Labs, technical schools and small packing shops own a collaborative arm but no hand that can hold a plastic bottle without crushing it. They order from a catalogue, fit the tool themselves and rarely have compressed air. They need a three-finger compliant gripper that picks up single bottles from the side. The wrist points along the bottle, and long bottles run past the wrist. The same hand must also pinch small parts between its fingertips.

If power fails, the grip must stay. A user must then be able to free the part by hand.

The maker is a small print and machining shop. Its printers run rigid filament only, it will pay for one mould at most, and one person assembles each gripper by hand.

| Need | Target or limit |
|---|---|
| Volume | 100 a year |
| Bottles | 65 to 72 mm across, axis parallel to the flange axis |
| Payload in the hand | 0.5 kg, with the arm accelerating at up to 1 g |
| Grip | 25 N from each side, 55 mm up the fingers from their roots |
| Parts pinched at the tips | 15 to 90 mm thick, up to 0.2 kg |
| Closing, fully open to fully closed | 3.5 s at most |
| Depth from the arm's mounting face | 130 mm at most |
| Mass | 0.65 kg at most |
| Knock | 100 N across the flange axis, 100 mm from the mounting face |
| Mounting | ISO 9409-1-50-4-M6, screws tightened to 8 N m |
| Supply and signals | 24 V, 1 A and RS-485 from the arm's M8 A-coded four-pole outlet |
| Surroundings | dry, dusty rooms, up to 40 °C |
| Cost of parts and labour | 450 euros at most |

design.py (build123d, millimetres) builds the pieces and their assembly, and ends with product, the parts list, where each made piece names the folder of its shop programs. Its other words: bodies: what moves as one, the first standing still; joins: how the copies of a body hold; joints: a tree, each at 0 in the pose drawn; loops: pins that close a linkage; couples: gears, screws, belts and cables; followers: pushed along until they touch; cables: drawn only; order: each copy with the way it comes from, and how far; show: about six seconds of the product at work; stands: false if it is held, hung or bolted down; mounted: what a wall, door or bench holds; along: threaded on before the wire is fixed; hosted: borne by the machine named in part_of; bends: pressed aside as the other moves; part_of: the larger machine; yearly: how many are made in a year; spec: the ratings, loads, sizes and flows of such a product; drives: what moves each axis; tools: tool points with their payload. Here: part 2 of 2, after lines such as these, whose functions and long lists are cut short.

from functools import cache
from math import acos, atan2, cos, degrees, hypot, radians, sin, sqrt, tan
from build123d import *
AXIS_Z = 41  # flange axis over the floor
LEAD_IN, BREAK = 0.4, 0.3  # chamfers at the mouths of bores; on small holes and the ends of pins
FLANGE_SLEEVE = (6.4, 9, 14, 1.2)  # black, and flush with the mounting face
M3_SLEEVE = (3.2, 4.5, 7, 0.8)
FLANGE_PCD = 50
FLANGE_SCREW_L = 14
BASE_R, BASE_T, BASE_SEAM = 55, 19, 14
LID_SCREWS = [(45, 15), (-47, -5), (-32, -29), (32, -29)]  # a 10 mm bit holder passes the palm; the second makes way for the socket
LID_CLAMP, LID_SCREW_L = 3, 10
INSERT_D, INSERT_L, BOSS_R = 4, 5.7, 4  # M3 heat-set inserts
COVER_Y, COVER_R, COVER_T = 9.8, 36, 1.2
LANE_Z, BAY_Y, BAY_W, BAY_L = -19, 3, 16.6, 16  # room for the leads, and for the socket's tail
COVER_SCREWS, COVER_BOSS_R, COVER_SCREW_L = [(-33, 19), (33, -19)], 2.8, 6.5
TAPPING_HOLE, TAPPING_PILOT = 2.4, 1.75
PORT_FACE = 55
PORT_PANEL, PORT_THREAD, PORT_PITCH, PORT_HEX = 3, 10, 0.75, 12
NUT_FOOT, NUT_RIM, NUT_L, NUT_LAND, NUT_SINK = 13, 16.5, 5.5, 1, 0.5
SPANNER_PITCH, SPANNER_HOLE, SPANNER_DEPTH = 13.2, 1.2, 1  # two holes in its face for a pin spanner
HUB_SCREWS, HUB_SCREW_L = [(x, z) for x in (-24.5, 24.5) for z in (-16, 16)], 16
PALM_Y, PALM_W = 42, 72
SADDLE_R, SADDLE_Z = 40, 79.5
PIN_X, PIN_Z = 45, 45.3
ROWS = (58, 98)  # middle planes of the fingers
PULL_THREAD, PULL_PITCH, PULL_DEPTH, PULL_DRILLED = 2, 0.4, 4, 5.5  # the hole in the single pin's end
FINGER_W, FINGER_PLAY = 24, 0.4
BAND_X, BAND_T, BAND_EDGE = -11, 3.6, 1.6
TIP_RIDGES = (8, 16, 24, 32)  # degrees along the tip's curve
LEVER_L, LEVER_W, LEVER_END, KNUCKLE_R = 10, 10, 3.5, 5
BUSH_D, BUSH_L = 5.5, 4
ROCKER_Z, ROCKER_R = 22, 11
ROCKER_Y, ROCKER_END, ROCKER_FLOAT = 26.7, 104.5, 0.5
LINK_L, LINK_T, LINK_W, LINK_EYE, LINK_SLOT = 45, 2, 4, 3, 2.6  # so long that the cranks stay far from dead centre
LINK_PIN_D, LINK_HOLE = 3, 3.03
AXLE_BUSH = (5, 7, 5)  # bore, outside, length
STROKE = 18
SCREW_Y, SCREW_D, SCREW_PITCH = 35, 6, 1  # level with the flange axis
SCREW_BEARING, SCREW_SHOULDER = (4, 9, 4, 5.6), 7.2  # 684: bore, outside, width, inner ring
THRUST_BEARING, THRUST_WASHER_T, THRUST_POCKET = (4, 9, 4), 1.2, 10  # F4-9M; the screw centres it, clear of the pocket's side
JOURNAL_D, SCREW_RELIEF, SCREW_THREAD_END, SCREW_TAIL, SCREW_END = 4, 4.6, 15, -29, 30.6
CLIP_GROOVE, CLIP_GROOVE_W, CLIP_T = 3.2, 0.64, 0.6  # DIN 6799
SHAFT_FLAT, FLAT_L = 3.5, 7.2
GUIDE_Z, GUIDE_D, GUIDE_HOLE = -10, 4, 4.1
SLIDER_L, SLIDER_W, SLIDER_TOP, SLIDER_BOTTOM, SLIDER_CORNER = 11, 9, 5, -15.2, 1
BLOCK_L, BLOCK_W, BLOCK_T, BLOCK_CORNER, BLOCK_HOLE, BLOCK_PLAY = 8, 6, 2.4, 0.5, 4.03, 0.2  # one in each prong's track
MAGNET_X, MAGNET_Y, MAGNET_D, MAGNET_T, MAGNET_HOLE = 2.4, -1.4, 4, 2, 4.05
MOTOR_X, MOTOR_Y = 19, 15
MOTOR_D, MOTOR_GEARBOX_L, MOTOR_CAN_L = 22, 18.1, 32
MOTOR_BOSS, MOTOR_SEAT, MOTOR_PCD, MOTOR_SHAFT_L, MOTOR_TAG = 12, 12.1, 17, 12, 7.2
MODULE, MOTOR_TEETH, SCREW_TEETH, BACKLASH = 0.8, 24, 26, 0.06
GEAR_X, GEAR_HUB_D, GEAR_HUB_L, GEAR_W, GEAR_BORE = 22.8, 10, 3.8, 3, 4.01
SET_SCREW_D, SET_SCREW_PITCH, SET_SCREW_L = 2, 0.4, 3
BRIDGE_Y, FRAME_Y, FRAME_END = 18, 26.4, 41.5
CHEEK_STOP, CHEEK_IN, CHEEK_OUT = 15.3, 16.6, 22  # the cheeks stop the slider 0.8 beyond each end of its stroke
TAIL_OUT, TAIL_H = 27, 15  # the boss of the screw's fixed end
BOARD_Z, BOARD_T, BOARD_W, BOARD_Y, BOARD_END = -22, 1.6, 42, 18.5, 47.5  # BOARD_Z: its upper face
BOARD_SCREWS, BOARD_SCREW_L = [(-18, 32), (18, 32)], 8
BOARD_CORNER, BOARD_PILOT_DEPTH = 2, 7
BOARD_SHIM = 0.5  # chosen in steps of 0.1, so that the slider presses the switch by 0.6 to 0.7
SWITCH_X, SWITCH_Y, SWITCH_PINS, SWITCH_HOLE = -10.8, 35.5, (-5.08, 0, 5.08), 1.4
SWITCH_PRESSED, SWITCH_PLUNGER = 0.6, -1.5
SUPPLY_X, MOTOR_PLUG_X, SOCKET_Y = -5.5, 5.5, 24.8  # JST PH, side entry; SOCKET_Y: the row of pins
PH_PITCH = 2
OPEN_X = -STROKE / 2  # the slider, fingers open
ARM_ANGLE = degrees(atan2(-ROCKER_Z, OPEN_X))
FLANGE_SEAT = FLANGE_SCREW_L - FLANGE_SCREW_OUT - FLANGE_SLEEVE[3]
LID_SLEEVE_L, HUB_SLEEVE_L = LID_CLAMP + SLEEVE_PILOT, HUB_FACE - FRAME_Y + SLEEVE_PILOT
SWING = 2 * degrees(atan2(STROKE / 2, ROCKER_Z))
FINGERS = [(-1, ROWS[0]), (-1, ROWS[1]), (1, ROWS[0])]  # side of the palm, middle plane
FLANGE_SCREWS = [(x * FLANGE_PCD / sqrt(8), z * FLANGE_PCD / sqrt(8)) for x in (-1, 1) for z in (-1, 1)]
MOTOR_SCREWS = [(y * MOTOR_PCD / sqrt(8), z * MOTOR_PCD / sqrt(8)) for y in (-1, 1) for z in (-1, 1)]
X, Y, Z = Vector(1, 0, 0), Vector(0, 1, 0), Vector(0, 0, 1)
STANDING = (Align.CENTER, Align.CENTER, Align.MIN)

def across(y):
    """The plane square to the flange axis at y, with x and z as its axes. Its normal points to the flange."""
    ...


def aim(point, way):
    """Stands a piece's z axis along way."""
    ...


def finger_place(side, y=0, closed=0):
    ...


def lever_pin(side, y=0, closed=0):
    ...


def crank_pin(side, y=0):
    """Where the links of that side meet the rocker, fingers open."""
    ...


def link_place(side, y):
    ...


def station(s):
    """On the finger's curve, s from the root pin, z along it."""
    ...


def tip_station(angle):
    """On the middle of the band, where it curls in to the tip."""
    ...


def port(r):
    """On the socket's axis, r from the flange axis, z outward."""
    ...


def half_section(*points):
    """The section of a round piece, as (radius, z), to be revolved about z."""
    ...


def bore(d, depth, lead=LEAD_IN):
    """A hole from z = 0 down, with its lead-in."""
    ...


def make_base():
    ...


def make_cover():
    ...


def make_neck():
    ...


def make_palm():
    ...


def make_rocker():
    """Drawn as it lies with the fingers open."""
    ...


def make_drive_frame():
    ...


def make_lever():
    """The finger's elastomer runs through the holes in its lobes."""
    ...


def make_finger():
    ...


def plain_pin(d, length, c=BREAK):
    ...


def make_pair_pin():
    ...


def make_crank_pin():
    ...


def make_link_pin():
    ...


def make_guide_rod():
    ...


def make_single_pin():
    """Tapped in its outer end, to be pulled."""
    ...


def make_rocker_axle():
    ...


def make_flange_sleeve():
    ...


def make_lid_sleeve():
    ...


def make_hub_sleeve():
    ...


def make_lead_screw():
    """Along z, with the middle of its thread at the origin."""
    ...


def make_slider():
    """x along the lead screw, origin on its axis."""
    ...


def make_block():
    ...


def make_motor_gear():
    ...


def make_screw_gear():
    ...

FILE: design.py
def make_link():
    with BuildPart() as link:
        with BuildSketch():
            Rectangle(LINK_L, LINK_W, align=(Align.MIN, Align.CENTER))
            with Locations((0, 0), (LINK_L, 0)):
                Circle(LINK_EYE)
        extrude(amount=LINK_T)
        with Locations(*[aim((x, 0, z), way) for x in (0, LINK_L) for z, way in ((0, -Z), (LINK_T, Z))]):
            add(bore(LINK_HOLE, LINK_T / 2, BREAK), mode=Mode.SUBTRACT)
    return link.part


def make_port_nut():
    r = PORT_THREAD / 2  # M10 x 0.75
    with BuildPart() as nut:
        revolve(half_section((r, 0), (NUT_FOOT / 2, 0), (NUT_RIM / 2, NUT_L - NUT_LAND), (NUT_RIM / 2, NUT_L - BREAK), (NUT_RIM / 2 - BREAK, NUT_L), (r + NUT_SINK, NUT_L), (r, NUT_L - NUT_SINK)), Axis.Z)
        with Locations((-SPANNER_PITCH / 2, 0, NUT_L), (SPANNER_PITCH / 2, 0, NUT_L)):
            Hole(SPANNER_HOLE / 2, SPANNER_DEPTH)
    return nut.part


def socket_pins(x, poles):
    return [(x + PH_PITCH * (k - (poles - 1) / 2), SOCKET_Y) for k in range(poles)]


def make_board():
    with BuildPart() as board:
        with BuildSketch():
            with Locations((0, (BOARD_Y + BOARD_END) / 2)):
                RectangleRounded(BOARD_W, BOARD_END - BOARD_Y, BOARD_CORNER)
            with Locations(*BOARD_SCREWS):
                Circle(TAPPING_HOLE / 2, mode=Mode.SUBTRACT)
            with Locations(*socket_pins(SUPPLY_X, 4), *socket_pins(MOTOR_PLUG_X, 2)):
                Circle(0.375, mode=Mode.SUBTRACT)
            with Locations(*[(SWITCH_X, SWITCH_Y + y) for y in SWITCH_PINS]):
                Circle(SWITCH_HOLE / 2, mode=Mode.SUBTRACT)
        extrude(amount=BOARD_T)
    return board.part


# Bought pieces


def hex_socket(size, depth):
    with BuildPart() as cutter:
        with BuildSketch():
            RegularPolygon(size / 2, 6, major_radius=False)
        extrude(amount=-depth)
    return cutter.part


def make_cap_screw(d, length, head, key):
    """ISO 4762."""
    with BuildPart() as screw:
        revolve(half_section((0, -length), (0.4 * d, -length), (d / 2, 0.1 * d - length), (d / 2, 0), (head / 2, 0), (head / 2, 0.9 * d), (0.45 * head, d), (0, d)), Axis.Z)
        with Locations((0, 0, d)):
            add(hex_socket(key, 0.55 * d), mode=Mode.SUBTRACT)
    return screw.part


def make_button_screw(d, length, head, key):
    """ISO 7380."""
    high = 0.55 * d
    with BuildPart() as screw:
        with BuildSketch(Plane.XZ):
            with BuildLine():
                Polyline((0.21 * head, high), (0, high), (0, -length), (0.4 * d, -length), (d / 2, 0.1 * d - length), (d / 2, 0), (head / 2, 0), (head / 2, 0.15 * high))
                RadiusArc((0.21 * head, high), (head / 2, 0.15 * high), 0.55 * head)
            make_face()
        revolve(axis=Axis.Z)
        with Locations((0, 0, high)):
            add(hex_socket(key, 0.35 * d), mode=Mode.SUBTRACT)
    return screw.part


def make_set_screw():
    """ISO 4026 M2 x 3."""
    with BuildPart() as screw:
        r = SET_SCREW_D / 2
        revolve(half_section((0, -SET_SCREW_L), (r - 0.25, -SET_SCREW_L), (r, 0.25 - SET_SCREW_L), (r, 0), (0, 0)), Axis.Z)
        add(hex_socket(0.9, 1.2), mode=Mode.SUBTRACT)
    return screw.part


def make_tapping_screw(length):
    """Pan head, 2.2 across."""
    with BuildPart() as screw:
        revolve(half_section((0, -length), (0.2, -length), (1.1, 1.75 - length), (1.1, 0), (2.1, 0), (2.1, 1.05), (1.4, 1.8), (0, 1.8)), Axis.Z)
        with Locations((0, 0, 1.8)):
            Box(2, 0.5, 1.9, mode=Mode.SUBTRACT)
            Box(0.5, 2, 1.9, mode=Mode.SUBTRACT)
    return screw.part


def make_ring(inside, outside, length, c=0):
    """Washers, bushes and the rings of ball bearings."""
    with BuildPart() as ring:
        Cylinder(outside / 2, length, align=STANDING)
        if c:
            chamfer(ring.edges().filter_by(GeomType.CIRCLE), c)
        Cylinder(inside / 2, length, align=STANDING, mode=Mode.SUBTRACT)
    return ring.part


def make_insert():
    with BuildPart() as insert:
        with Locations((0, 0, -INSERT_L)):
            add(make_ring(3, INSERT_D, INSERT_L))
    return insert.part


def make_inner_ring(bearing):
    return make_ring(bearing[0], bearing[3], bearing[2])


def make_outer_ring(bearing):
    return make_ring(bearing[3] + 0.1, bearing[1], bearing[2], 0.15)


def make_thrust_washer():
    """The thrust bearing's housing washer, with its back on z = 0."""
    return make_ring(THRUST_BEARING[0] + 0.2, THRUST_BEARING[1], THRUST_WASHER_T, 0.15)


def make_thrust_runner():
    inside, outside, high = THRUST_BEARING
    with BuildPart() as runner:
        with Locations((0, 0, high - THRUST_WASHER_T)):
            add(make_ring(inside, outside - 0.2, THRUST_WASHER_T, 0.15))
        with Locations((0, 0, THRUST_WASHER_T)):
            add(make_ring(inside + 0.9, outside - 0.9, high - 2 * THRUST_WASHER_T))
    return runner.part


def make_e_clip():
    with BuildPart() as clip:
        with BuildSketch():
            Circle(3.5)
            Circle(CLIP_GROOVE / 2, mode=Mode.SUBTRACT)
            Rectangle(4, 0.84 * CLIP_GROOVE, align=(Align.MIN, Align.CENTER), mode=Mode.SUBTRACT)
        extrude(amount=CLIP_T)
    return clip.part


def make_gearbox():
    """The motor's face lies on z = 0, its shaft points to +z."""
    with BuildPart() as box:
        with Locations((0, 0, -MOTOR_GEARBOX_L)):
            add(plain_pin(MOTOR_D, MOTOR_GEARBOX_L, 0.4))
        Cylinder(MOTOR_BOSS / 2, 2, align=STANDING)
        with Locations(*MOTOR_SCREWS):
            Cylinder(1.25, 8, mode=Mode.SUBTRACT)
        Cylinder(JOURNAL_D / 2 + 0.1, 8, mode=Mode.SUBTRACT)
    return box.part


def make_motor():
    end = -MOTOR_GEARBOX_L - MOTOR_CAN_L
    with BuildPart() as motor:
        with Locations((0, 0, end)):
            Cylinder(MOTOR_D / 2 - 0.05, MOTOR_CAN_L, align=STANDING)
        fillet(motor.edges().group_by(Axis.Z)[0], 0.7)
        with Locations((0, 0, end - 1)):
            Cylinder(3.5, 2)  # rear bearing
        with Locations((0, MOTOR_TAG, end - 2.5), (0, -MOTOR_TAG, end - 2.5)):
            Box(2, 0.5, 7)  # terminals
    return motor.part


def make_motor_shaft():
    with BuildPart() as shaft:
        with Locations((0, 0, -4)):
            add(plain_pin(JOURNAL_D, MOTOR_SHAFT_L + 4))
        with Locations((SHAFT_FLAT, 0, MOTOR_SHAFT_L - 4)):
            Box(JOURNAL_D, JOURNAL_D, 8, mode=Mode.SUBTRACT)
    return shaft.part


CONTACTS = [(x * 1.24, y * 1.24) for x, y in ((-1, 1), (-1, -1), (1, -1), (1, 1))]


def make_socket_shell():
    """The back of the panel lies on z = 0."""
    with BuildPart() as shell:
        with Locations((0, 0, -7)):
            add(make_ring(8, PORT_THREAD, 15, 0.4))
        with BuildSketch():
            RegularPolygon(PORT_HEX / 2, 6, major_radius=False)
            Circle(4, mode=Mode.SUBTRACT)
        extrude(amount=-2)
    return shell.part


def make_socket_insert():
    with BuildPart() as insert:
        with Locations((0, 0, -7)):
            Cylinder(4, 8, align=STANDING)
            Cylinder(2.7, 14.5, align=STANDING)
        with Locations((0, 2.7, 8)):
            Box(0.9, 0.7, 14, mode=Mode.SUBTRACT)  # keyway of the A coding
        with Locations(*CONTACTS):
            Cylinder(0.7, 20, mode=Mode.SUBTRACT)
    return insert.part


def make_socket_contacts():
    with BuildPart() as contacts:
        with Locations(*[(x, y, -10) for x, y in CONTACTS]):
            Cylinder(0.7, 17.2, align=STANDING)
        with Locations(*[(x, y, 0.2) for x, y in CONTACTS]):
            Cylinder(0.52, 7, align=STANDING, mode=Mode.SUBTRACT)
    return contacts.part


def make_switch():
    """Stands on the board at z = 0, its length along y."""
    with BuildPart() as case:
        Box(5.8, 12.8, 6.5, align=STANDING)
        with Locations((0, SWITCH_PLUNGER, 4.3)):
            Cylinder(0.85, 3, align=STANDING, mode=Mode.SUBTRACT)
        with Locations(*[aim((0, y, 1.5), X) for y in (-3.25, 3.25)]):
            Cylinder(1, 6, mode=Mode.SUBTRACT)
        with Locations(*[(0, y, -3.5) for y in SWITCH_PINS]):
            Box(1.2, 0.5, 3.5, align=STANDING)
    return case.part


def make_switch_plunger():
    with BuildPart() as plunger:
        with Locations((0, SWITCH_PLUNGER, 5.2)):
            Cylinder(0.8, 2.2, align=STANDING)
        fillet(plunger.edges().group_by(Axis.Z)[-1], 0.5)
    return plunger.part


def make_board_socket(poles):
    """JST PH, side entry: the pins stand at y = 0, the mouth looks to -y."""
    with BuildPart() as socket:
        with Locations((0, -2.45, 0)):
            Box(PH_PITCH * poles + 1.9, 7.6, 4.8, align=STANDING)
        with Locations((0, -4.25, 0.6)):
            Box(PH_PITCH * poles + 0.9, 6, 3.6, align=STANDING, mode=Mode.SUBTRACT)
            Box(1.2, 6, 5, align=STANDING, mode=Mode.SUBTRACT)  # keyway
        with Locations(*[(x, 0, -3.4) for x, _ in socket_pins(0, poles)]):
            Box(0.5, 0.5, 3.4, align=STANDING)
    return socket.part


def make_plug(poles):
    with BuildPart() as plug:
        with Locations((0, -4.65, 0.65)):
            Box(PH_PITCH * poles + 0.8, 6.8, 3.5, align=STANDING)
            Box(1.1, 6.8, 4.1, align=STANDING)  # key
        with Locations((0, -7.55, 0.3)):
            Box(PH_PITCH * poles + 1.8, 1, 4.5, align=STANDING)  # grip
        with Locations(*[aim((x, -8.05, 2.4), Y) for x, _ in socket_pins(0, poles)]):
            Cylinder(0.65, 2, align=STANDING, mode=Mode.SUBTRACT)
    return plug.part


UP = Pos(0, 0, AXIS_Z)
MOTOR = aim((MOTOR_X, MOTOR_Y, 0), X)
MOTOR_TURN = Rot(0, 0, 90)  # a tooth points at the screw's gear
SCREW_TURN = Rot(0, 0, 90)  # a gap points at the motor's gear
MOTOR_GEAR = aim((GEAR_X, MOTOR_Y, 0), X) * MOTOR_TURN
SCREW_GEAR = aim((GEAR_X, SCREW_Y, 0), X) * SCREW_TURN
SET_SCREW = aim((SHAFT_FLAT - JOURNAL_D / 2 + SET_SCREW_L, 0, GEAR_HUB_L / 2), X)
SOCKET = port(PORT_FACE - PORT_PANEL)
THRUST_SEAT = aim((-CHEEK_IN - THRUST_BEARING[2], SCREW_Y, 0), X)
BLOCK_YS = [SCREW_Y + side * (SLIDER_W + BLOCK_T) / 2 for side in (-1, 1)]

if __name__ == "__main__":
    finger, lever, link, link_pin, long_pin, block = make_finger(), make_lever(), make_link(), make_link_pin(), make_crank_pin(), make_block()
    flange_sleeve, lid_sleeve, hub_sleeve = make_flange_sleeve(), make_lid_sleeve(), make_hub_sleeve()
    flange_screw, lid_screw = make_button_screw(6, FLANGE_SCREW_L, 10.5, 4), make_button_screw(3, LID_SCREW_L, 5.7, 2)
    hub_screw, motor_screw = make_cap_screw(3, HUB_SCREW_L, 5.5, 2.5), make_cap_screw(2.5, 6, 4.5, 2)
    board_screw, cover_screw, set_screw, clip = make_tapping_screw(BOARD_SCREW_L), make_tapping_screw(COVER_SCREW_L), make_set_screw(), make_e_clip()
    insert, shim, bush, axle_bush = make_insert(), make_ring(3, 6, BOARD_SHIM), make_ring(4, BUSH_D, BUSH_L, 0.2), make_ring(*AXLE_BUSH, 0.2)
    screw_rings = make_inner_ring(SCREW_BEARING), make_outer_ring(SCREW_BEARING)
    screw_seats = [aim(way * out + Y * SCREW_Y, -way) for way, out in ((-X, TAIL_OUT), (X, CHEEK_OUT))]
    lid_seats = [aim((x, BASE_SEAM + LID_CLAMP, z), Y) for x, z in LID_SCREWS]
    hub_seats = [aim((x, FRAME_Y, z), -Y) for x, z in HUB_SCREWS]
    flange_seats = [aim((x, FLANGE_SEAT, z), Y) for x, z in FLANGE_SCREWS]
    assembly = Compound(children=[
        UP * make_base(),  # Base-1
        UP * make_neck(),  # Neck-1
        UP * make_palm(),  # Palm-1
        UP * make_cover(),  # Cover-1
        *[UP * finger_place(side, y) * finger for side, y in FINGERS],  # Finger
        *[UP * finger_place(side, y) * lever for side, y in FINGERS],  # Lever
        *[UP * finger_place(side, y) * aim(way * (FINGER_W / 2), -way) * bush for side, y in FINGERS for way in (-Y, Y)],  # Root bush
        UP * aim((-PIN_X, PALM_Y, PIN_Z), Y) * make_pair_pin(),  # Pair pin-1
        UP * aim((PIN_X, PALM_Y, PIN_Z), Y) * make_single_pin(),  # Single pin-1
        *[UP * link_place(side, y) * link for side, y in FINGERS],  # Link
        *[UP * aim(lever_pin(side, y - LEVER_W / 2), Y) * link_pin for side, y in FINGERS],  # Link pin
        *[UP * aim(crank_pin(side, ROCKER_END), -Y) * long_pin for side in (-1, 1)],  # Crank pin
        UP * make_rocker(),  # Rocker-1
        UP * aim((0, BRIDGE_Y, ROCKER_Z), Y) * make_rocker_axle(),  # Rocker axle-1
        *[UP * aim((0, y, ROCKER_Z), way) * axle_bush for y, way in ((ROCKER_Y, Y), (ROCKER_END, -Y))],  # Axle bush
        UP * make_drive_frame(),  # Drive frame-1
        UP * aim(Y * SCREW_Y, X) * SCREW_TURN * make_lead_screw(),  # Lead screw-1
        *[UP * seat * screw_rings[0] for seat in screw_seats],  # Screw bearing inner
        *[UP * seat * screw_rings[1] for seat in screw_seats],  # Screw bearing outer
        UP * THRUST_SEAT * make_thrust_washer(),  # Thrust bearing washer-1
        UP * THRUST_SEAT * make_thrust_runner(),  # Thrust bearing runner-1
        *[UP * seat * Pos(0, 0, -CLIP_T) * clip for seat in screw_seats],  # E-clip
        UP * aim((CHEEK_OUT, SCREW_Y, GUIDE_Z), -X) * make_guide_rod(),  # Guide rod-1
        UP * Pos(OPEN_X, SCREW_Y, 0) * make_slider(),  # Slider-1
        *[UP * Location(across(y)) * Pos(OPEN_X, 0) * Rot(0, 0, ARM_ANGLE) * Rot(180 * (1 - k), 0, 0) * Pos(0, 0, -BLOCK_T / 2) * block for k, y in enumerate(BLOCK_YS)],  # Block
        UP * Pos(OPEN_X + MAGNET_X, SCREW_Y + MAGNET_Y, SLIDER_BOTTOM) * plain_pin(MAGNET_D, MAGNET_T, 0.15),  # Magnet-1
        UP * MOTOR * make_gearbox(),  # Gearbox-1
        UP * MOTOR * make_motor(),  # Motor-1
        UP * MOTOR * MOTOR_TURN * make_motor_shaft(),  # Motor shaft-1
        *[UP * MOTOR * Pos(y, z, CHEEK_OUT - MOTOR_X) * motor_screw for y, z in MOTOR_SCREWS],  # Motor screw
        UP * MOTOR_GEAR * make_motor_gear(),  # Motor gear-1
        UP * SCREW_GEAR * make_screw_gear(),  # Screw gear-1
        *[UP * gear * SET_SCREW * set_screw for gear in (MOTOR_GEAR, SCREW_GEAR)],  # Set screw
        UP * Pos(0, 0, BOARD_Z - BOARD_T) * make_board(),  # Board-1
        *[UP * aim((x, y, BOARD_Z - BOARD_T), -Z) * board_screw for x, y in BOARD_SCREWS],  # Board screw
        *[UP * Pos(x, y, BOARD_Z) * shim for x, y in BOARD_SCREWS],  # Board shim
        UP * Pos(SWITCH_X, SWITCH_Y, BOARD_Z) * make_switch(),  # Home switch-1
        UP * Pos(SWITCH_X, SWITCH_Y, BOARD_Z - SWITCH_PRESSED) * make_switch_plunger(),  # Switch plunger-1
        UP * Pos(SUPPLY_X, SOCKET_Y, BOARD_Z) * make_board_socket(4),  # Supply socket-1
        UP * Pos(SUPPLY_X, SOCKET_Y, BOARD_Z) * make_plug(4),  # Supply plug-1
        UP * Pos(MOTOR_PLUG_X, SOCKET_Y, BOARD_Z) * make_board_socket(2),  # Motor socket-1
        UP * Pos(MOTOR_PLUG_X, SOCKET_Y, BOARD_Z) * make_plug(2),  # Motor plug-1
        UP * SOCKET * make_socket_shell(),  # Tool socket shell-1
        UP * SOCKET * make_socket_insert(),  # Tool socket insert-1
        UP * SOCKET * make_socket_contacts(),  # Tool socket contacts-1
        UP * port(PORT_FACE) * make_port_nut(),  # Port nut-1
        *[UP * seat * Pos(0, 0, -HUB_SLEEVE_L) * insert for seat in hub_seats],  # Insert
        *[UP * seat * Pos(0, 0, -LID_SLEEVE_L) * insert for seat in lid_seats],  # Insert
        *[UP * seat * hub_sleeve for seat in hub_seats],  # Hub sleeve
        *[UP * seat * Pos(0, 0, M3_SLEEVE[3]) * hub_screw for seat in hub_seats],  # Hub screw
        *[UP * seat * lid_sleeve for seat in lid_seats],  # Lid sleeve
        *[UP * seat * Pos(0, 0, M3_SLEEVE[3]) * lid_screw for seat in lid_seats],  # Lid screw
        *[UP * aim((x, COVER_Y, z), -Y) * cover_screw for x, z in COVER_SCREWS],  # Cover screw
        *[UP * seat * flange_sleeve for seat in flange_seats],  # Flange sleeve
        *[UP * seat * Pos(0, 0, FLANGE_SLEEVE[3]) * flange_screw for seat in flange_seats],  # Flange screw
    ])


def at(*point):
    """A point that counts from the flange axis, in the product's frame."""
    return [round(v, 3) for v in Vector(*point) + Z * AXIS_Z]


def copies(name, *numbers):
    return [f"{name}-{k}" for k in numbers]


def put(names, way, travel):
    return {"put": names, "from": list(way), "travel": travel}


def printed(folder):
    return {"folder": folder, "material": "PETG", "finish": "black plastic"}


def stainless(folder, **more):
    return {"folder": folder, "material": "stainless steel 303", "finish": "stainless steel", **more}


def thread(male, d, pitch, start, end):
    return {"male": male, "d": d, "pitch": pitch, "from": list(start), "to": list(end)}


def finger_steps(k, side):
    """Bushes and link go on the finger aside; then it swings into its pocket along the saddle, link first."""
    inward = (crank_pin(side) - lever_pin(side)).normalized()
    steps = [{"put": [f"Lever-{k}"]}, put([f"Finger-{k}"], Plane(finger_place(side)).z_dir, 25), put([f"Root bush-{2 * k - 1}"], -Y, 8), put([f"Root bush-{2 * k}"], Y, 8),
             put([f"Link-{k}"], inward, 15), put([f"Link pin-{k}"], -Y, 25)]
    return [{"group": f"finger {k}", "steps": steps}, {**put([f"@finger {k}"], Z, 40), "turn": {"at": at(0, 0, SADDLE_Z), "axis": list(Y * -side), "angle": 65}}]


def wire(finish, *points):
    """One core of 0.2 mm2, through places and directions in the base."""
    return {"d": 1.1, "finish": finish, "through": [["housing", at(p), list(Vector(way).normalized())] for p, way in points]}


def supply_wire(k, finish):
    """From the plug, along the cover's floor and round the motor's end to the socket."""
    x, y, z = socket_pins(SUPPLY_X, 4)[k][0], COVER_Y + COVER_T + 1 + 1.3 * (k // 2), LANE_Z + 3.6 - 1.3 * (k % 2)
    end = (SOCKET * Pos(*CONTACTS[k], -10)).position
    lane = end.X + 5.5 + 1.3 * (k % 2 - 0.5)
    return wire(finish, ((x, PLUG_BACK, BOARD_Z + 2.4), -Y), ((x - 5, y, z - 2), -X), ((-30, y, z), -X), ((lane, y - 1, -9), Z), ((lane, end.Y, end.Z - 6), Z), (end, Plane(SOCKET).z_dir))


def motor_wire(k, finish):
    start = Vector(socket_pins(MOTOR_PLUG_X, 2)[k][0], PLUG_BACK, BOARD_Z + 2.4)
    tags, lane = MOTOR_X - MOTOR_GEARBOX_L - MOTOR_CAN_L - 4.5, -12.2 - 1.4 * k
    way = [(start, -Y), ((start.X - 1, 13, lane - 2), (-1, 0, 2)), ((-2, MOTOR_Y, lane), -X)]
    if k:  # it dips under the lid, and passes the motor's end to the upper tag
        return wire(finish, *way, ((-26, 13, -12), -X), ((tags - 2.6, MOTOR_Y - 1, -6), Z), ((tags - 2.6, MOTOR_Y - 0.5, 0), Z), ((tags, MOTOR_Y, MOTOR_TAG - 0.25), Z))
    return wire(finish, *way, ((-26, MOTOR_Y, lane), -X), ((tags, MOTOR_Y, -MOTOR_TAG - 0.25), (-1, 0, 2)))


PLUG_BACK = SOCKET_Y - 8.05
TRACK = Vector(OPEN_X, 0, -ROCKER_Z).normalized()
THRUST_UNIT = "miniature thrust ball bearing F4-9M, 4 x 9 x 4, 640 N static"
BUSH_STRIP = {"material": "mild steel strip with sintered bronze and PTFE lining", "finish": "tin-plated steel"}
GEAR_MOTOR = "planetary gear motor 22 mm, 12 V, 400 rpm, 0.07 N m"
TOOL_SOCKET = "M8 A-coded panel socket with hexagon flange, 4 pins, rear mount, 30 V, 3 A"
HOME_SWITCH = "Omron D2F microswitch with pin plunger and board pins, 1 A 125 V"
SET_SCREW_THREAD = thread(False, SET_SCREW_D, SET_SCREW_PITCH, (GEAR_BORE / 2, 0, GEAR_HUB_L / 2), (GEAR_HUB_D / 2, 0, GEAR_HUB_L / 2))
CLOSING = (36.4, 36.4, 30.2)  # degrees that the stroke turns each finger
TIPS_MEET = 16.7  # the rest of the stroke bends the fingers, and so presses the tips together
PAYLOAD = 0.5  # kg
THRUST, PEAK_THRUST = 110, 120  # N at the slider
GRIP_FORCE, GRIP_HEIGHT = 25, 55  # N from each side on the object, so far up the fingers
STALL_FORCE = 40  # N at the tip of a finger that takes the peak thrust alone
KNOCK = 100  # N on the palm's far end

product = {
    "name": "Three-finger compliant gripper",
    "yearly": 100,
    "part_of": "collaborative robot arm",
    "stands": False,
    "mounted": ["Base-1"],
    "pieces": {
        "Base": printed("base"),
        "Neck": printed("neck"),
        "Palm": printed("palm"),
        "Cover": printed("cover"),
        "Finger": {"folder": "finger", "material": "TPU", "finish": "black rubber"},
        "Lever": {"folder": "lever", "material": "aluminium 6061-T6", "finish": "aluminium"},
        "Rocker": printed("rocker"),
        "Drive frame": printed("drive_frame"),
        "Pair pin": stainless("pair_pin"),
        "Single pin": stainless("single_pin", threads=[thread(False, PULL_THREAD, PULL_PITCH, Z * 0, Z * PULL_DEPTH)]),
        "Crank pin": {"folder": "crank_pin", "material": "tool steel O1", "finish": "ground steel"},
        "Link pin": {"folder": "link_pin", "material": "tool steel O1", "finish": "ground steel"},
        "Guide rod": stainless("guide_rod"),
        "Rocker axle": stainless("rocker_axle"),
        "Lead screw": stainless("lead_screw", threads=[thread(True, SCREW_D, SCREW_PITCH, Z * -SCREW_THREAD_END, Z * SCREW_THREAD_END)]),
        "Port nut": stainless("port_nut", threads=[thread(False, PORT_THREAD, PORT_PITCH, Z * 0, Z * NUT_L)]),
        "Flange sleeve": {"folder": "flange_sleeve", "material": "free-cutting steel 11SMnPb30", "finish": "blackened steel"},
        "Lid sleeve": stainless("lid_sleeve"),
        "Hub sleeve": stainless("hub_sleeve"),
        "Link": {"folder": "link", "material": "stainless steel 304", "finish": "stainless steel"},
        "Slider": {"folder": "slider", "material": "brass C360", "finish": "brass", "threads": [thread(False, SCREW_D, SCREW_PITCH, X * -SLIDER_L / 2, X * SLIDER_L / 2)]},
        "Block": stainless("block"),
        "Motor gear": {"folder": "motor_gear", "material": "brass C360", "finish": "brass", "threads": [SET_SCREW_THREAD]},
        "Screw gear": stainless("screw_gear", threads=[SET_SCREW_THREAD]),
        "Board": {"folder": "board", "material": "FR4", "finish": "green plastic"},
        "Gearbox": {"bought": GEAR_MOTOR, "material": "steel and zinc", "finish": "steel", "grams": 27.2, "threads": [thread(False, 2.5, 0.45, (x, y, 0), (x, y, -4)) for x, y in MOTOR_SCREWS]},
        "Motor": {"bought": GEAR_MOTOR, "material": "zinc steel", "finish": "grey zinc steel", "grams": 48},
        "Motor shaft": {"bought": GEAR_MOTOR, "material": "steel C45", "finish": "steel", "grams": 2},
        "Tool socket shell": {"bought": TOOL_SOCKET, "material": "brass, nickel plated", "finish": "nickel", "grams": 4.5, "threads": [thread(True, PORT_THREAD, PORT_PITCH, Z * 0, Z * 8), thread(False, 8, 1, Z, Z * 8)]},
        "Tool socket insert": {"bought": TOOL_SOCKET, "material": "pa66", "finish": "black plastic", "grams": 0.7},
        "Tool socket contacts": {"bought": TOOL_SOCKET, "material": "brass, gold plated", "finish": "gold", "grams": 0.6},
        "Home switch": {"bought": HOME_SWITCH, "material": "pbt", "finish": "black plastic", "grams": 0.5},
        "Switch plunger": {"bought": HOME_SWITCH, "material": "pbt", "finish": "red plastic", "grams": 0.01},
        "Supply socket": {"bought": "JST S4B-PH-K header, 4 pins, 2 A", "material": "pa66", "finish": "white plastic", "grams": 0.3},
        "Supply plug": {"bought": "JST PHR-4 plug with crimped leads, 2 A", "material": "pa66", "finish": "white plastic", "grams": 0.3},
        "Motor socket": {"bought": "JST S2B-PH-K header, 2 pins, 2 A", "material": "pa66", "finish": "white plastic", "grams": 0.2},
        "Motor plug": {"bought": "JST PHR-2 plug with crimped leads, 2 A", "material": "pa66", "finish": "white plastic", "grams": 0.2},
        "Root bush": {"bought": "wrapped composite bush 4 x 5.5 x 4", **BUSH_STRIP, "grams": 0.34},
        "Axle bush": {"bought": "wrapped composite bush 5 x 7 x 5", **BUSH_STRIP, "grams": 0.71},
        "Board shim": {"bought": f"shim ring 3 x 6 x {BOARD_SHIM}, steel, DIN 988", "material": "steel strip, cold rolled", "finish": "steel", "grams": 0.083},
        "Thrust bearing washer": {"bought": THRUST_UNIT, "material": "bearing steel 100Cr6", "finish": "ground steel", "grams": 0.5},
        "Thrust bearing runner": {"bought": THRUST_UNIT, "material": "bearing steel 100Cr6", "finish": "ground steel", "grams": 0.8},

        "Screw bearing inner": {"bought": "BEARING 684"},
        "Screw bearing outer": {"bought": "BEARING 684"},
        "E-clip": {"bought": f"DIN6799 {CLIP_GROOVE}"},
        "Magnet": {"bought": f"MAGNET {MAGNET_D}x{MAGNET_T}"},
        "Insert": {"bought": f"INSERT M3x{INSERT_L}"},
        # Screws in metal threads and the port nut go in with medium thread locker, which has no piece here
        # Through their sleeves the flange screws take the arm's usual 8 N m and the hub and lid screws 0.4; the port nut takes 0.6
        "Flange screw": {"bought": f"ISO7380 M6x{FLANGE_SCREW_L}", "finish": "stainless steel", "hosted": True},
        "Hub screw": {"bought": f"ISO4762 M3x{HUB_SCREW_L}"},
        "Lid screw": {"bought": f"ISO7380 M3x{LID_SCREW_L}"},
        "Cover screw": {"bought": f"TAPPING 2.2x{COVER_SCREW_L}"},
        "Motor screw": {"bought": "ISO4762 M2.5x6"},
        "Set screw": {"bought": f"ISO4026 M{SET_SCREW_D}x{SET_SCREW_L}"},
        "Board screw": {"bought": f"TAPPING 2.2x{BOARD_SCREW_L}"},
    },
    "bodies": {
        "housing": ["Base-1", "Neck-1", "Palm-1"],
        **{f"finger {k}": [f"Finger-{k}", f"Lever-{k}", f"Link pin-{k}", *copies("Root bush", 2 * k - 1, 2 * k)] for k in (1, 2, 3)},
        **{f"link {k}": [f"Link-{k}"] for k in (1, 2, 3)},
        "rocker": ["Rocker-1", *copies("Crank pin", 1, 2), *copies("Axle bush", 1, 2)],
        "slider": ["Slider-1", "Magnet-1"],
        **{f"block {k}": [f"Block-{k}"] for k in (1, 2)},
        "lead screw": ["Lead screw-1", "Screw gear-1", "Set screw-2", "Thrust bearing runner-1", *copies("E-clip", 1, 2), *copies("Screw bearing inner", 1, 2)],
        "motor shaft": ["Motor shaft-1", "Motor gear-1", "Set screw-1"],
        "plunger": ["Switch plunger-1"],
    },
    "joins": [
        *[[f"Finger-{k}", f"Lever-{k}", "overmould"] for k in (1, 2, 3)],
        # Knurled
        *[[f"Link pin-{k}", f"Lever-{k}", "press"] for k in (1, 2, 3)],
        *[[name, "Palm-1", "press"] for name in ("Pair pin-1", "Single pin-1")],
        *[[name, "Rocker-1", "press"] for name in copies("Crank pin", 1, 2)],
        *[[name, "Drive frame-1", "press"] for name in ("Rocker axle-1", "Guide rod-1")],
        # Smooth, and captive behind a lug, a wall, a clip or a screw's head
        *[[f"Root bush-{k}", f"Lever-{(k + 1) // 2}", "press"] for k in range(1, 7)],
        *[[name, "Rocker-1", "press"] for name in copies("Axle bush", 1, 2)],
        *[[name, "Drive frame-1", "press"] for name in copies("Screw bearing outer", 1, 2)],
        *[[f"{name} sleeve-{k}", host, "press"] for name, host in (("Flange", "Base-1"), ("Lid", "Neck-1"), ("Hub", "Drive frame-1")) for k in range(1, 5)],
        # The inner ring at the gear is pushed by hand onto a journal ground to js5
        ["Screw bearing inner-2", "Lead screw-1", "press"],
        # The inner ring on the tail is bonded with medium-strength retaining compound, behind its E-clip.
        # The thrust bearing's shaft washer is shut in between the screw's shoulder and the balls, and the shoulder turns it
        ["Screw bearing inner-1", "Lead screw-1", "glue"],
        # The knurled inserts are melted in
        *[[f"Insert-{k}", "Base-1" if k > 4 else "Palm-1", "press"] for k in range(1, 9)],
        # The plugs are keyed, and hold by their contacts and a detent
        ["Supply plug-1", "Supply socket-1", "press"],
        ["Motor plug-1", "Motor socket-1", "press"],
        *[["Tool socket insert-1", name, "press"] for name in ("Tool socket shell-1", "Tool socket contacts-1")],  # as its maker sells it
        *[[name, "Lead screw-1", "snap"] for name in copies("E-clip", 1, 2)],
        *[[name, "Board-1", "solder"] for name in ("Home switch-1", "Supply socket-1", "Motor socket-1")],
        ["Magnet-1", "Slider-1", "glue"],
    ],
    "joints": [
        {"name": "grip", "type": "slide", "on": "housing", "moves": "slider", "at": at(OPEN_X, SCREW_Y, GUIDE_Z), "axis": list(X), "range": [0, STROKE]},
        {"name": "lead screw", "type": "hinge", "on": "housing", "moves": "lead screw", "at": at(0, SCREW_Y, 0), "axis": list(X)},
        {"name": "motor", "type": "hinge", "on": "housing", "moves": "motor shaft", "at": at(MOTOR_X, MOTOR_Y, 0), "axis": list(X)},
        {"name": "rocker", "type": "hinge", "on": "housing", "moves": "rocker", "at": at(0, ROCKER_Y, ROCKER_Z), "axis": list(-Y), "range": [0, SWING]},
        *[{"name": f"block {k}", "type": "hinge", "on": "slider", "moves": f"block {k}", "at": at(OPEN_X, y, 0), "axis": list(-Y), "range": [0, SWING]} for k, y in enumerate(BLOCK_YS, 1)],
        *[{"name": f"finger {k}", "type": "hinge", "on": "housing", "moves": f"finger {k}", "at": at(side * PIN_X, y, PIN_Z), "axis": list(Y * -side), "range": [0, CLOSING[k - 1]]} for k, (side, y) in enumerate(FINGERS, 1)],
        *[{"name": f"link {k}", "type": "hinge", "on": f"finger {k}", "moves": f"link {k}", "at": at(lever_pin(side, y)), "axis": list(Y)} for k, (side, y) in enumerate(FINGERS, 1)],
        {"name": "home switch", "type": "slide", "on": "housing", "moves": "plunger", "at": at(SWITCH_X, SWITCH_Y + SWITCH_PLUNGER, SLIDER_BOTTOM), "axis": list(Z), "range": [0, SWITCH_PRESSED]},
    ],
    "loops": [
        # Both ends of each block run in the rocker's track
        *[{"between": ["rocker", f"block {k}"], "type": "slot", "at": at(Vector(OPEN_X, y, 0) + TRACK * end), "axis": list(Y), "along": list(TRACK)}
          for k, y in enumerate(BLOCK_YS, 1) for end in (-BLOCK_L / 4, BLOCK_L / 4)],
        *[{"between": [f"link {k}", "rocker"], "at": at(crank_pin(side, y)), "axis": list(Y)} for k, (side, y) in enumerate(FINGERS, 1)],
    ],
    "couples": [
        {"follows": "lead screw", "drive": "grip", "ratio": -360 / SCREW_PITCH, "between": ["Lead screw-1", "Slider-1"]},
        {"follows": "motor", "drive": "lead screw", "ratio": -SCREW_TEETH / MOTOR_TEETH, "between": ["Motor gear-1", "Screw gear-1"]},
    ],
    "bends": [["Finger-1", "Finger-3"], ["Finger-3", "Finger-1"]],
    "followers": [{"joint": "home switch", "between": ["Switch plunger-1", "Slider-1"], "toward": 1}],
    # 0.07 N m through 24:26 gears (efficiency 0.95) and the greased M6 x 1 screw with its thrust bearing (0.265) gives 120 N; the greased
    # guide rod takes 8 of them. The current limit allows a tenth more. The screw locks itself, so the grip holds without current.
    # The links' eyes, the trunnions and the blocks' tracks get the screw's grease at assembly: a PTFE grease that is safe on plastics.
    # After the friction of blocks and pins (0.88), the rated thrust gives 1.4 N m at each side's finger roots at mid stroke.
    "drives": [{"joint": "grip", "by": ["Motor-1", "Motor shaft-1"], "rated": THRUST, "peak": PEAK_THRUST, "speed": 6, "brake": False}],
    "tools": [{"on": "Palm-1", "at": at(0, PALM_Y + PALM_W / 2, SADDLE_Z), "payload_kg": PAYLOAD}],
    # +24 V, 1 A: the arm's tool outlet, through the tool socket (brown, blue) and the supply plug J1, fuse F1 and diode D1.
    # +5 V, 20 mA: regulator U3, for the controller U1, the RS-485 transceiver U4 (white, black) and the Hall sensors U5 and U6.
    # Motor, 12 V mean, 0.45 A, limited to 0.5 A by the shunt R1: bridge U2 at half duty, through the motor plug J2 (red, black).
    # The home switch and the Hall sensors stand on the board and need no cable. The arm's stop button cuts the tool outlet.
    "cables": [
        *[supply_wire(k, f"{colour} plastic") for k, colour in enumerate(("brown", "white", "black", "blue"))],
        *[motor_wire(k, f"{colour} plastic") for k, colour in enumerate(("red", "black"))],
    ],
    "order": [
        {"put": ["Base-1"]},
        put(copies("Insert", 5, 6, 7, 8), Y, 10),
        put(copies("Flange sleeve", 1, 2, 3, 4), Y, 18),
        put(copies("Flange screw", 1, 2, 3, 4), Y, 30),
        {"group": "hand", "steps": [
            {"put": ["Palm-1"]},
            put(copies("Insert", 1, 2, 3, 4), -Y, 12),
            {"group": "neck", "steps": [
                {"put": ["Neck-1"]},
                put(copies("Lid sleeve", 1, 2, 3, 4), Y, 10),
                put(["Tool socket shell-1", "Tool socket insert-1", "Tool socket contacts-1"], -Plane(SOCKET).z_dir, 16),
                put(["Port nut-1"], Plane(SOCKET).z_dir, 10),
            ]},
            put(["@neck"], -Y, 10),
            # The whole drive, with the rocker on its axle, is built in the open and set to its open end
            {"group": "drive", "steps": [
                {"put": ["Drive frame-1"]},
                put(copies("Hub sleeve", 1, 2, 3, 4), -Y, 15),
                put(["Thrust bearing washer-1", "Thrust bearing runner-1"], X, 8),
                {"group": "slider", "steps": [{"put": ["Slider-1"]}, put(["Magnet-1"], -Z, 5)]},
                put(["@slider"], Y, 20),
                put(["Guide rod-1"], X, 50),
                put(["Lead screw-1"], X, 65),
                put(["Screw bearing inner-1", "Screw bearing outer-1"], -X, 12),
                put(["Screw bearing inner-2", "Screw bearing outer-2"], X, 18),
                put(copies("E-clip", 1, 2), -Y, 12),
                put(["Block-1"], -Y, 8),
                put(["Block-2"], Y, 8),
                {"group": "rocker", "steps": [{"put": ["Rocker-1"]}, put(["Axle bush-1"], -Y, 8), put(["Axle bush-2"], Y, 8)]},
                put(["@rocker"], -TRACK, 30),
                put(["Rocker axle-1"], -Y, 100),
                put(["Gearbox-1", "Motor-1", "Motor shaft-1"], -X, 16),
                put(copies("Motor screw", 1, 2, 3, 4), X, 15),
                put(["Motor gear-1"], X, 12),
                put(["Screw gear-1"], X, 12),
                put(["Set screw-1"], Plane(MOTOR_GEAR).x_dir, 6),
                put(["Set screw-2"], Plane(SCREW_GEAR).x_dir, 6),
                {"group": "board", "steps": [{"put": ["Board-1"]}, put(["Home switch-1", "Switch plunger-1"], Z, 8), put(["Supply socket-1", "Motor socket-1"], Z, 8)]},
                put(copies("Board shim", 1, 2), -Z, 5),
                put(["@board"], -Z, 15),
                put(copies("Board screw", 1, 2), -Z, 12),
                put(["Motor plug-1"], -Y, 10),
            ]},
            put(["@drive"], -Y, 115),
            put(copies("Hub screw", 1, 2, 3, 4), -Y, 40),
            put(["Supply plug-1"], -Y, 10),
            put(["Cover-1"], -Y, 15),
            put(copies("Cover screw", 1, 2), -Y, 12),
            *[step for k, (side, _) in enumerate(FINGERS, 1) for step in finger_steps(k, side)],
            put(["Pair pin-1", "Single pin-1"], -Y, 110),
            put(copies("Crank pin", 1, 2), Y, 70),
        ]},
        put(["@hand"], Y, 25),
        put(copies("Lid screw", 1, 2, 3, 4), Y, 110),
    ],
    "show": [
        {"move": {"grip": TIPS_MEET}, "seconds": 2.8},
        {"move": {"grip": TIPS_MEET}, "seconds": 0.4},
        {"move": {"grip": 0.45 * STROKE}, "seconds": 1.5},
        {"move": {"grip": 0.45 * STROKE}, "seconds": 0.4},
        {"move": {"grip": 0}, "seconds": 1.4},
    ],
    "spec": {
        "grams": 500,
        "volts": 24,
        # The rocker drives both sides at once
        "work": [{"drive": "grip", "by": "motor", "out": "rocker", "travel": round(SWING), "newtons": round(GRIP_FORCE * GRIP_HEIGHT * sum(CLOSING[1:]) / SWING), "rated": THRUST}],
        "loads": [
            *[{"on": "Finger-3", "newtons": force, "way": list(Plane(finger_place(1)).x_dir), "at": at((finger_place(1, ROWS[0]) * place * Pos(-BAND_T / 2, 0, 0)).position)}
              for force, place in ((GRIP_FORCE, station(GRIP_HEIGHT) * Pos(BAND_X, 0, 0)), (STALL_FORCE, tip_station(TIP_RIDGES[2])))],
            {"on": "Palm-1", "newtons": KNOCK, "way": list(-Z), "at": at(0, ROWS[1], SADDLE_Z - SADDLE_R)},
        ],
        "mates": [["Base-1", f"PCD {FLANGE_PCD}"]],
    },
}
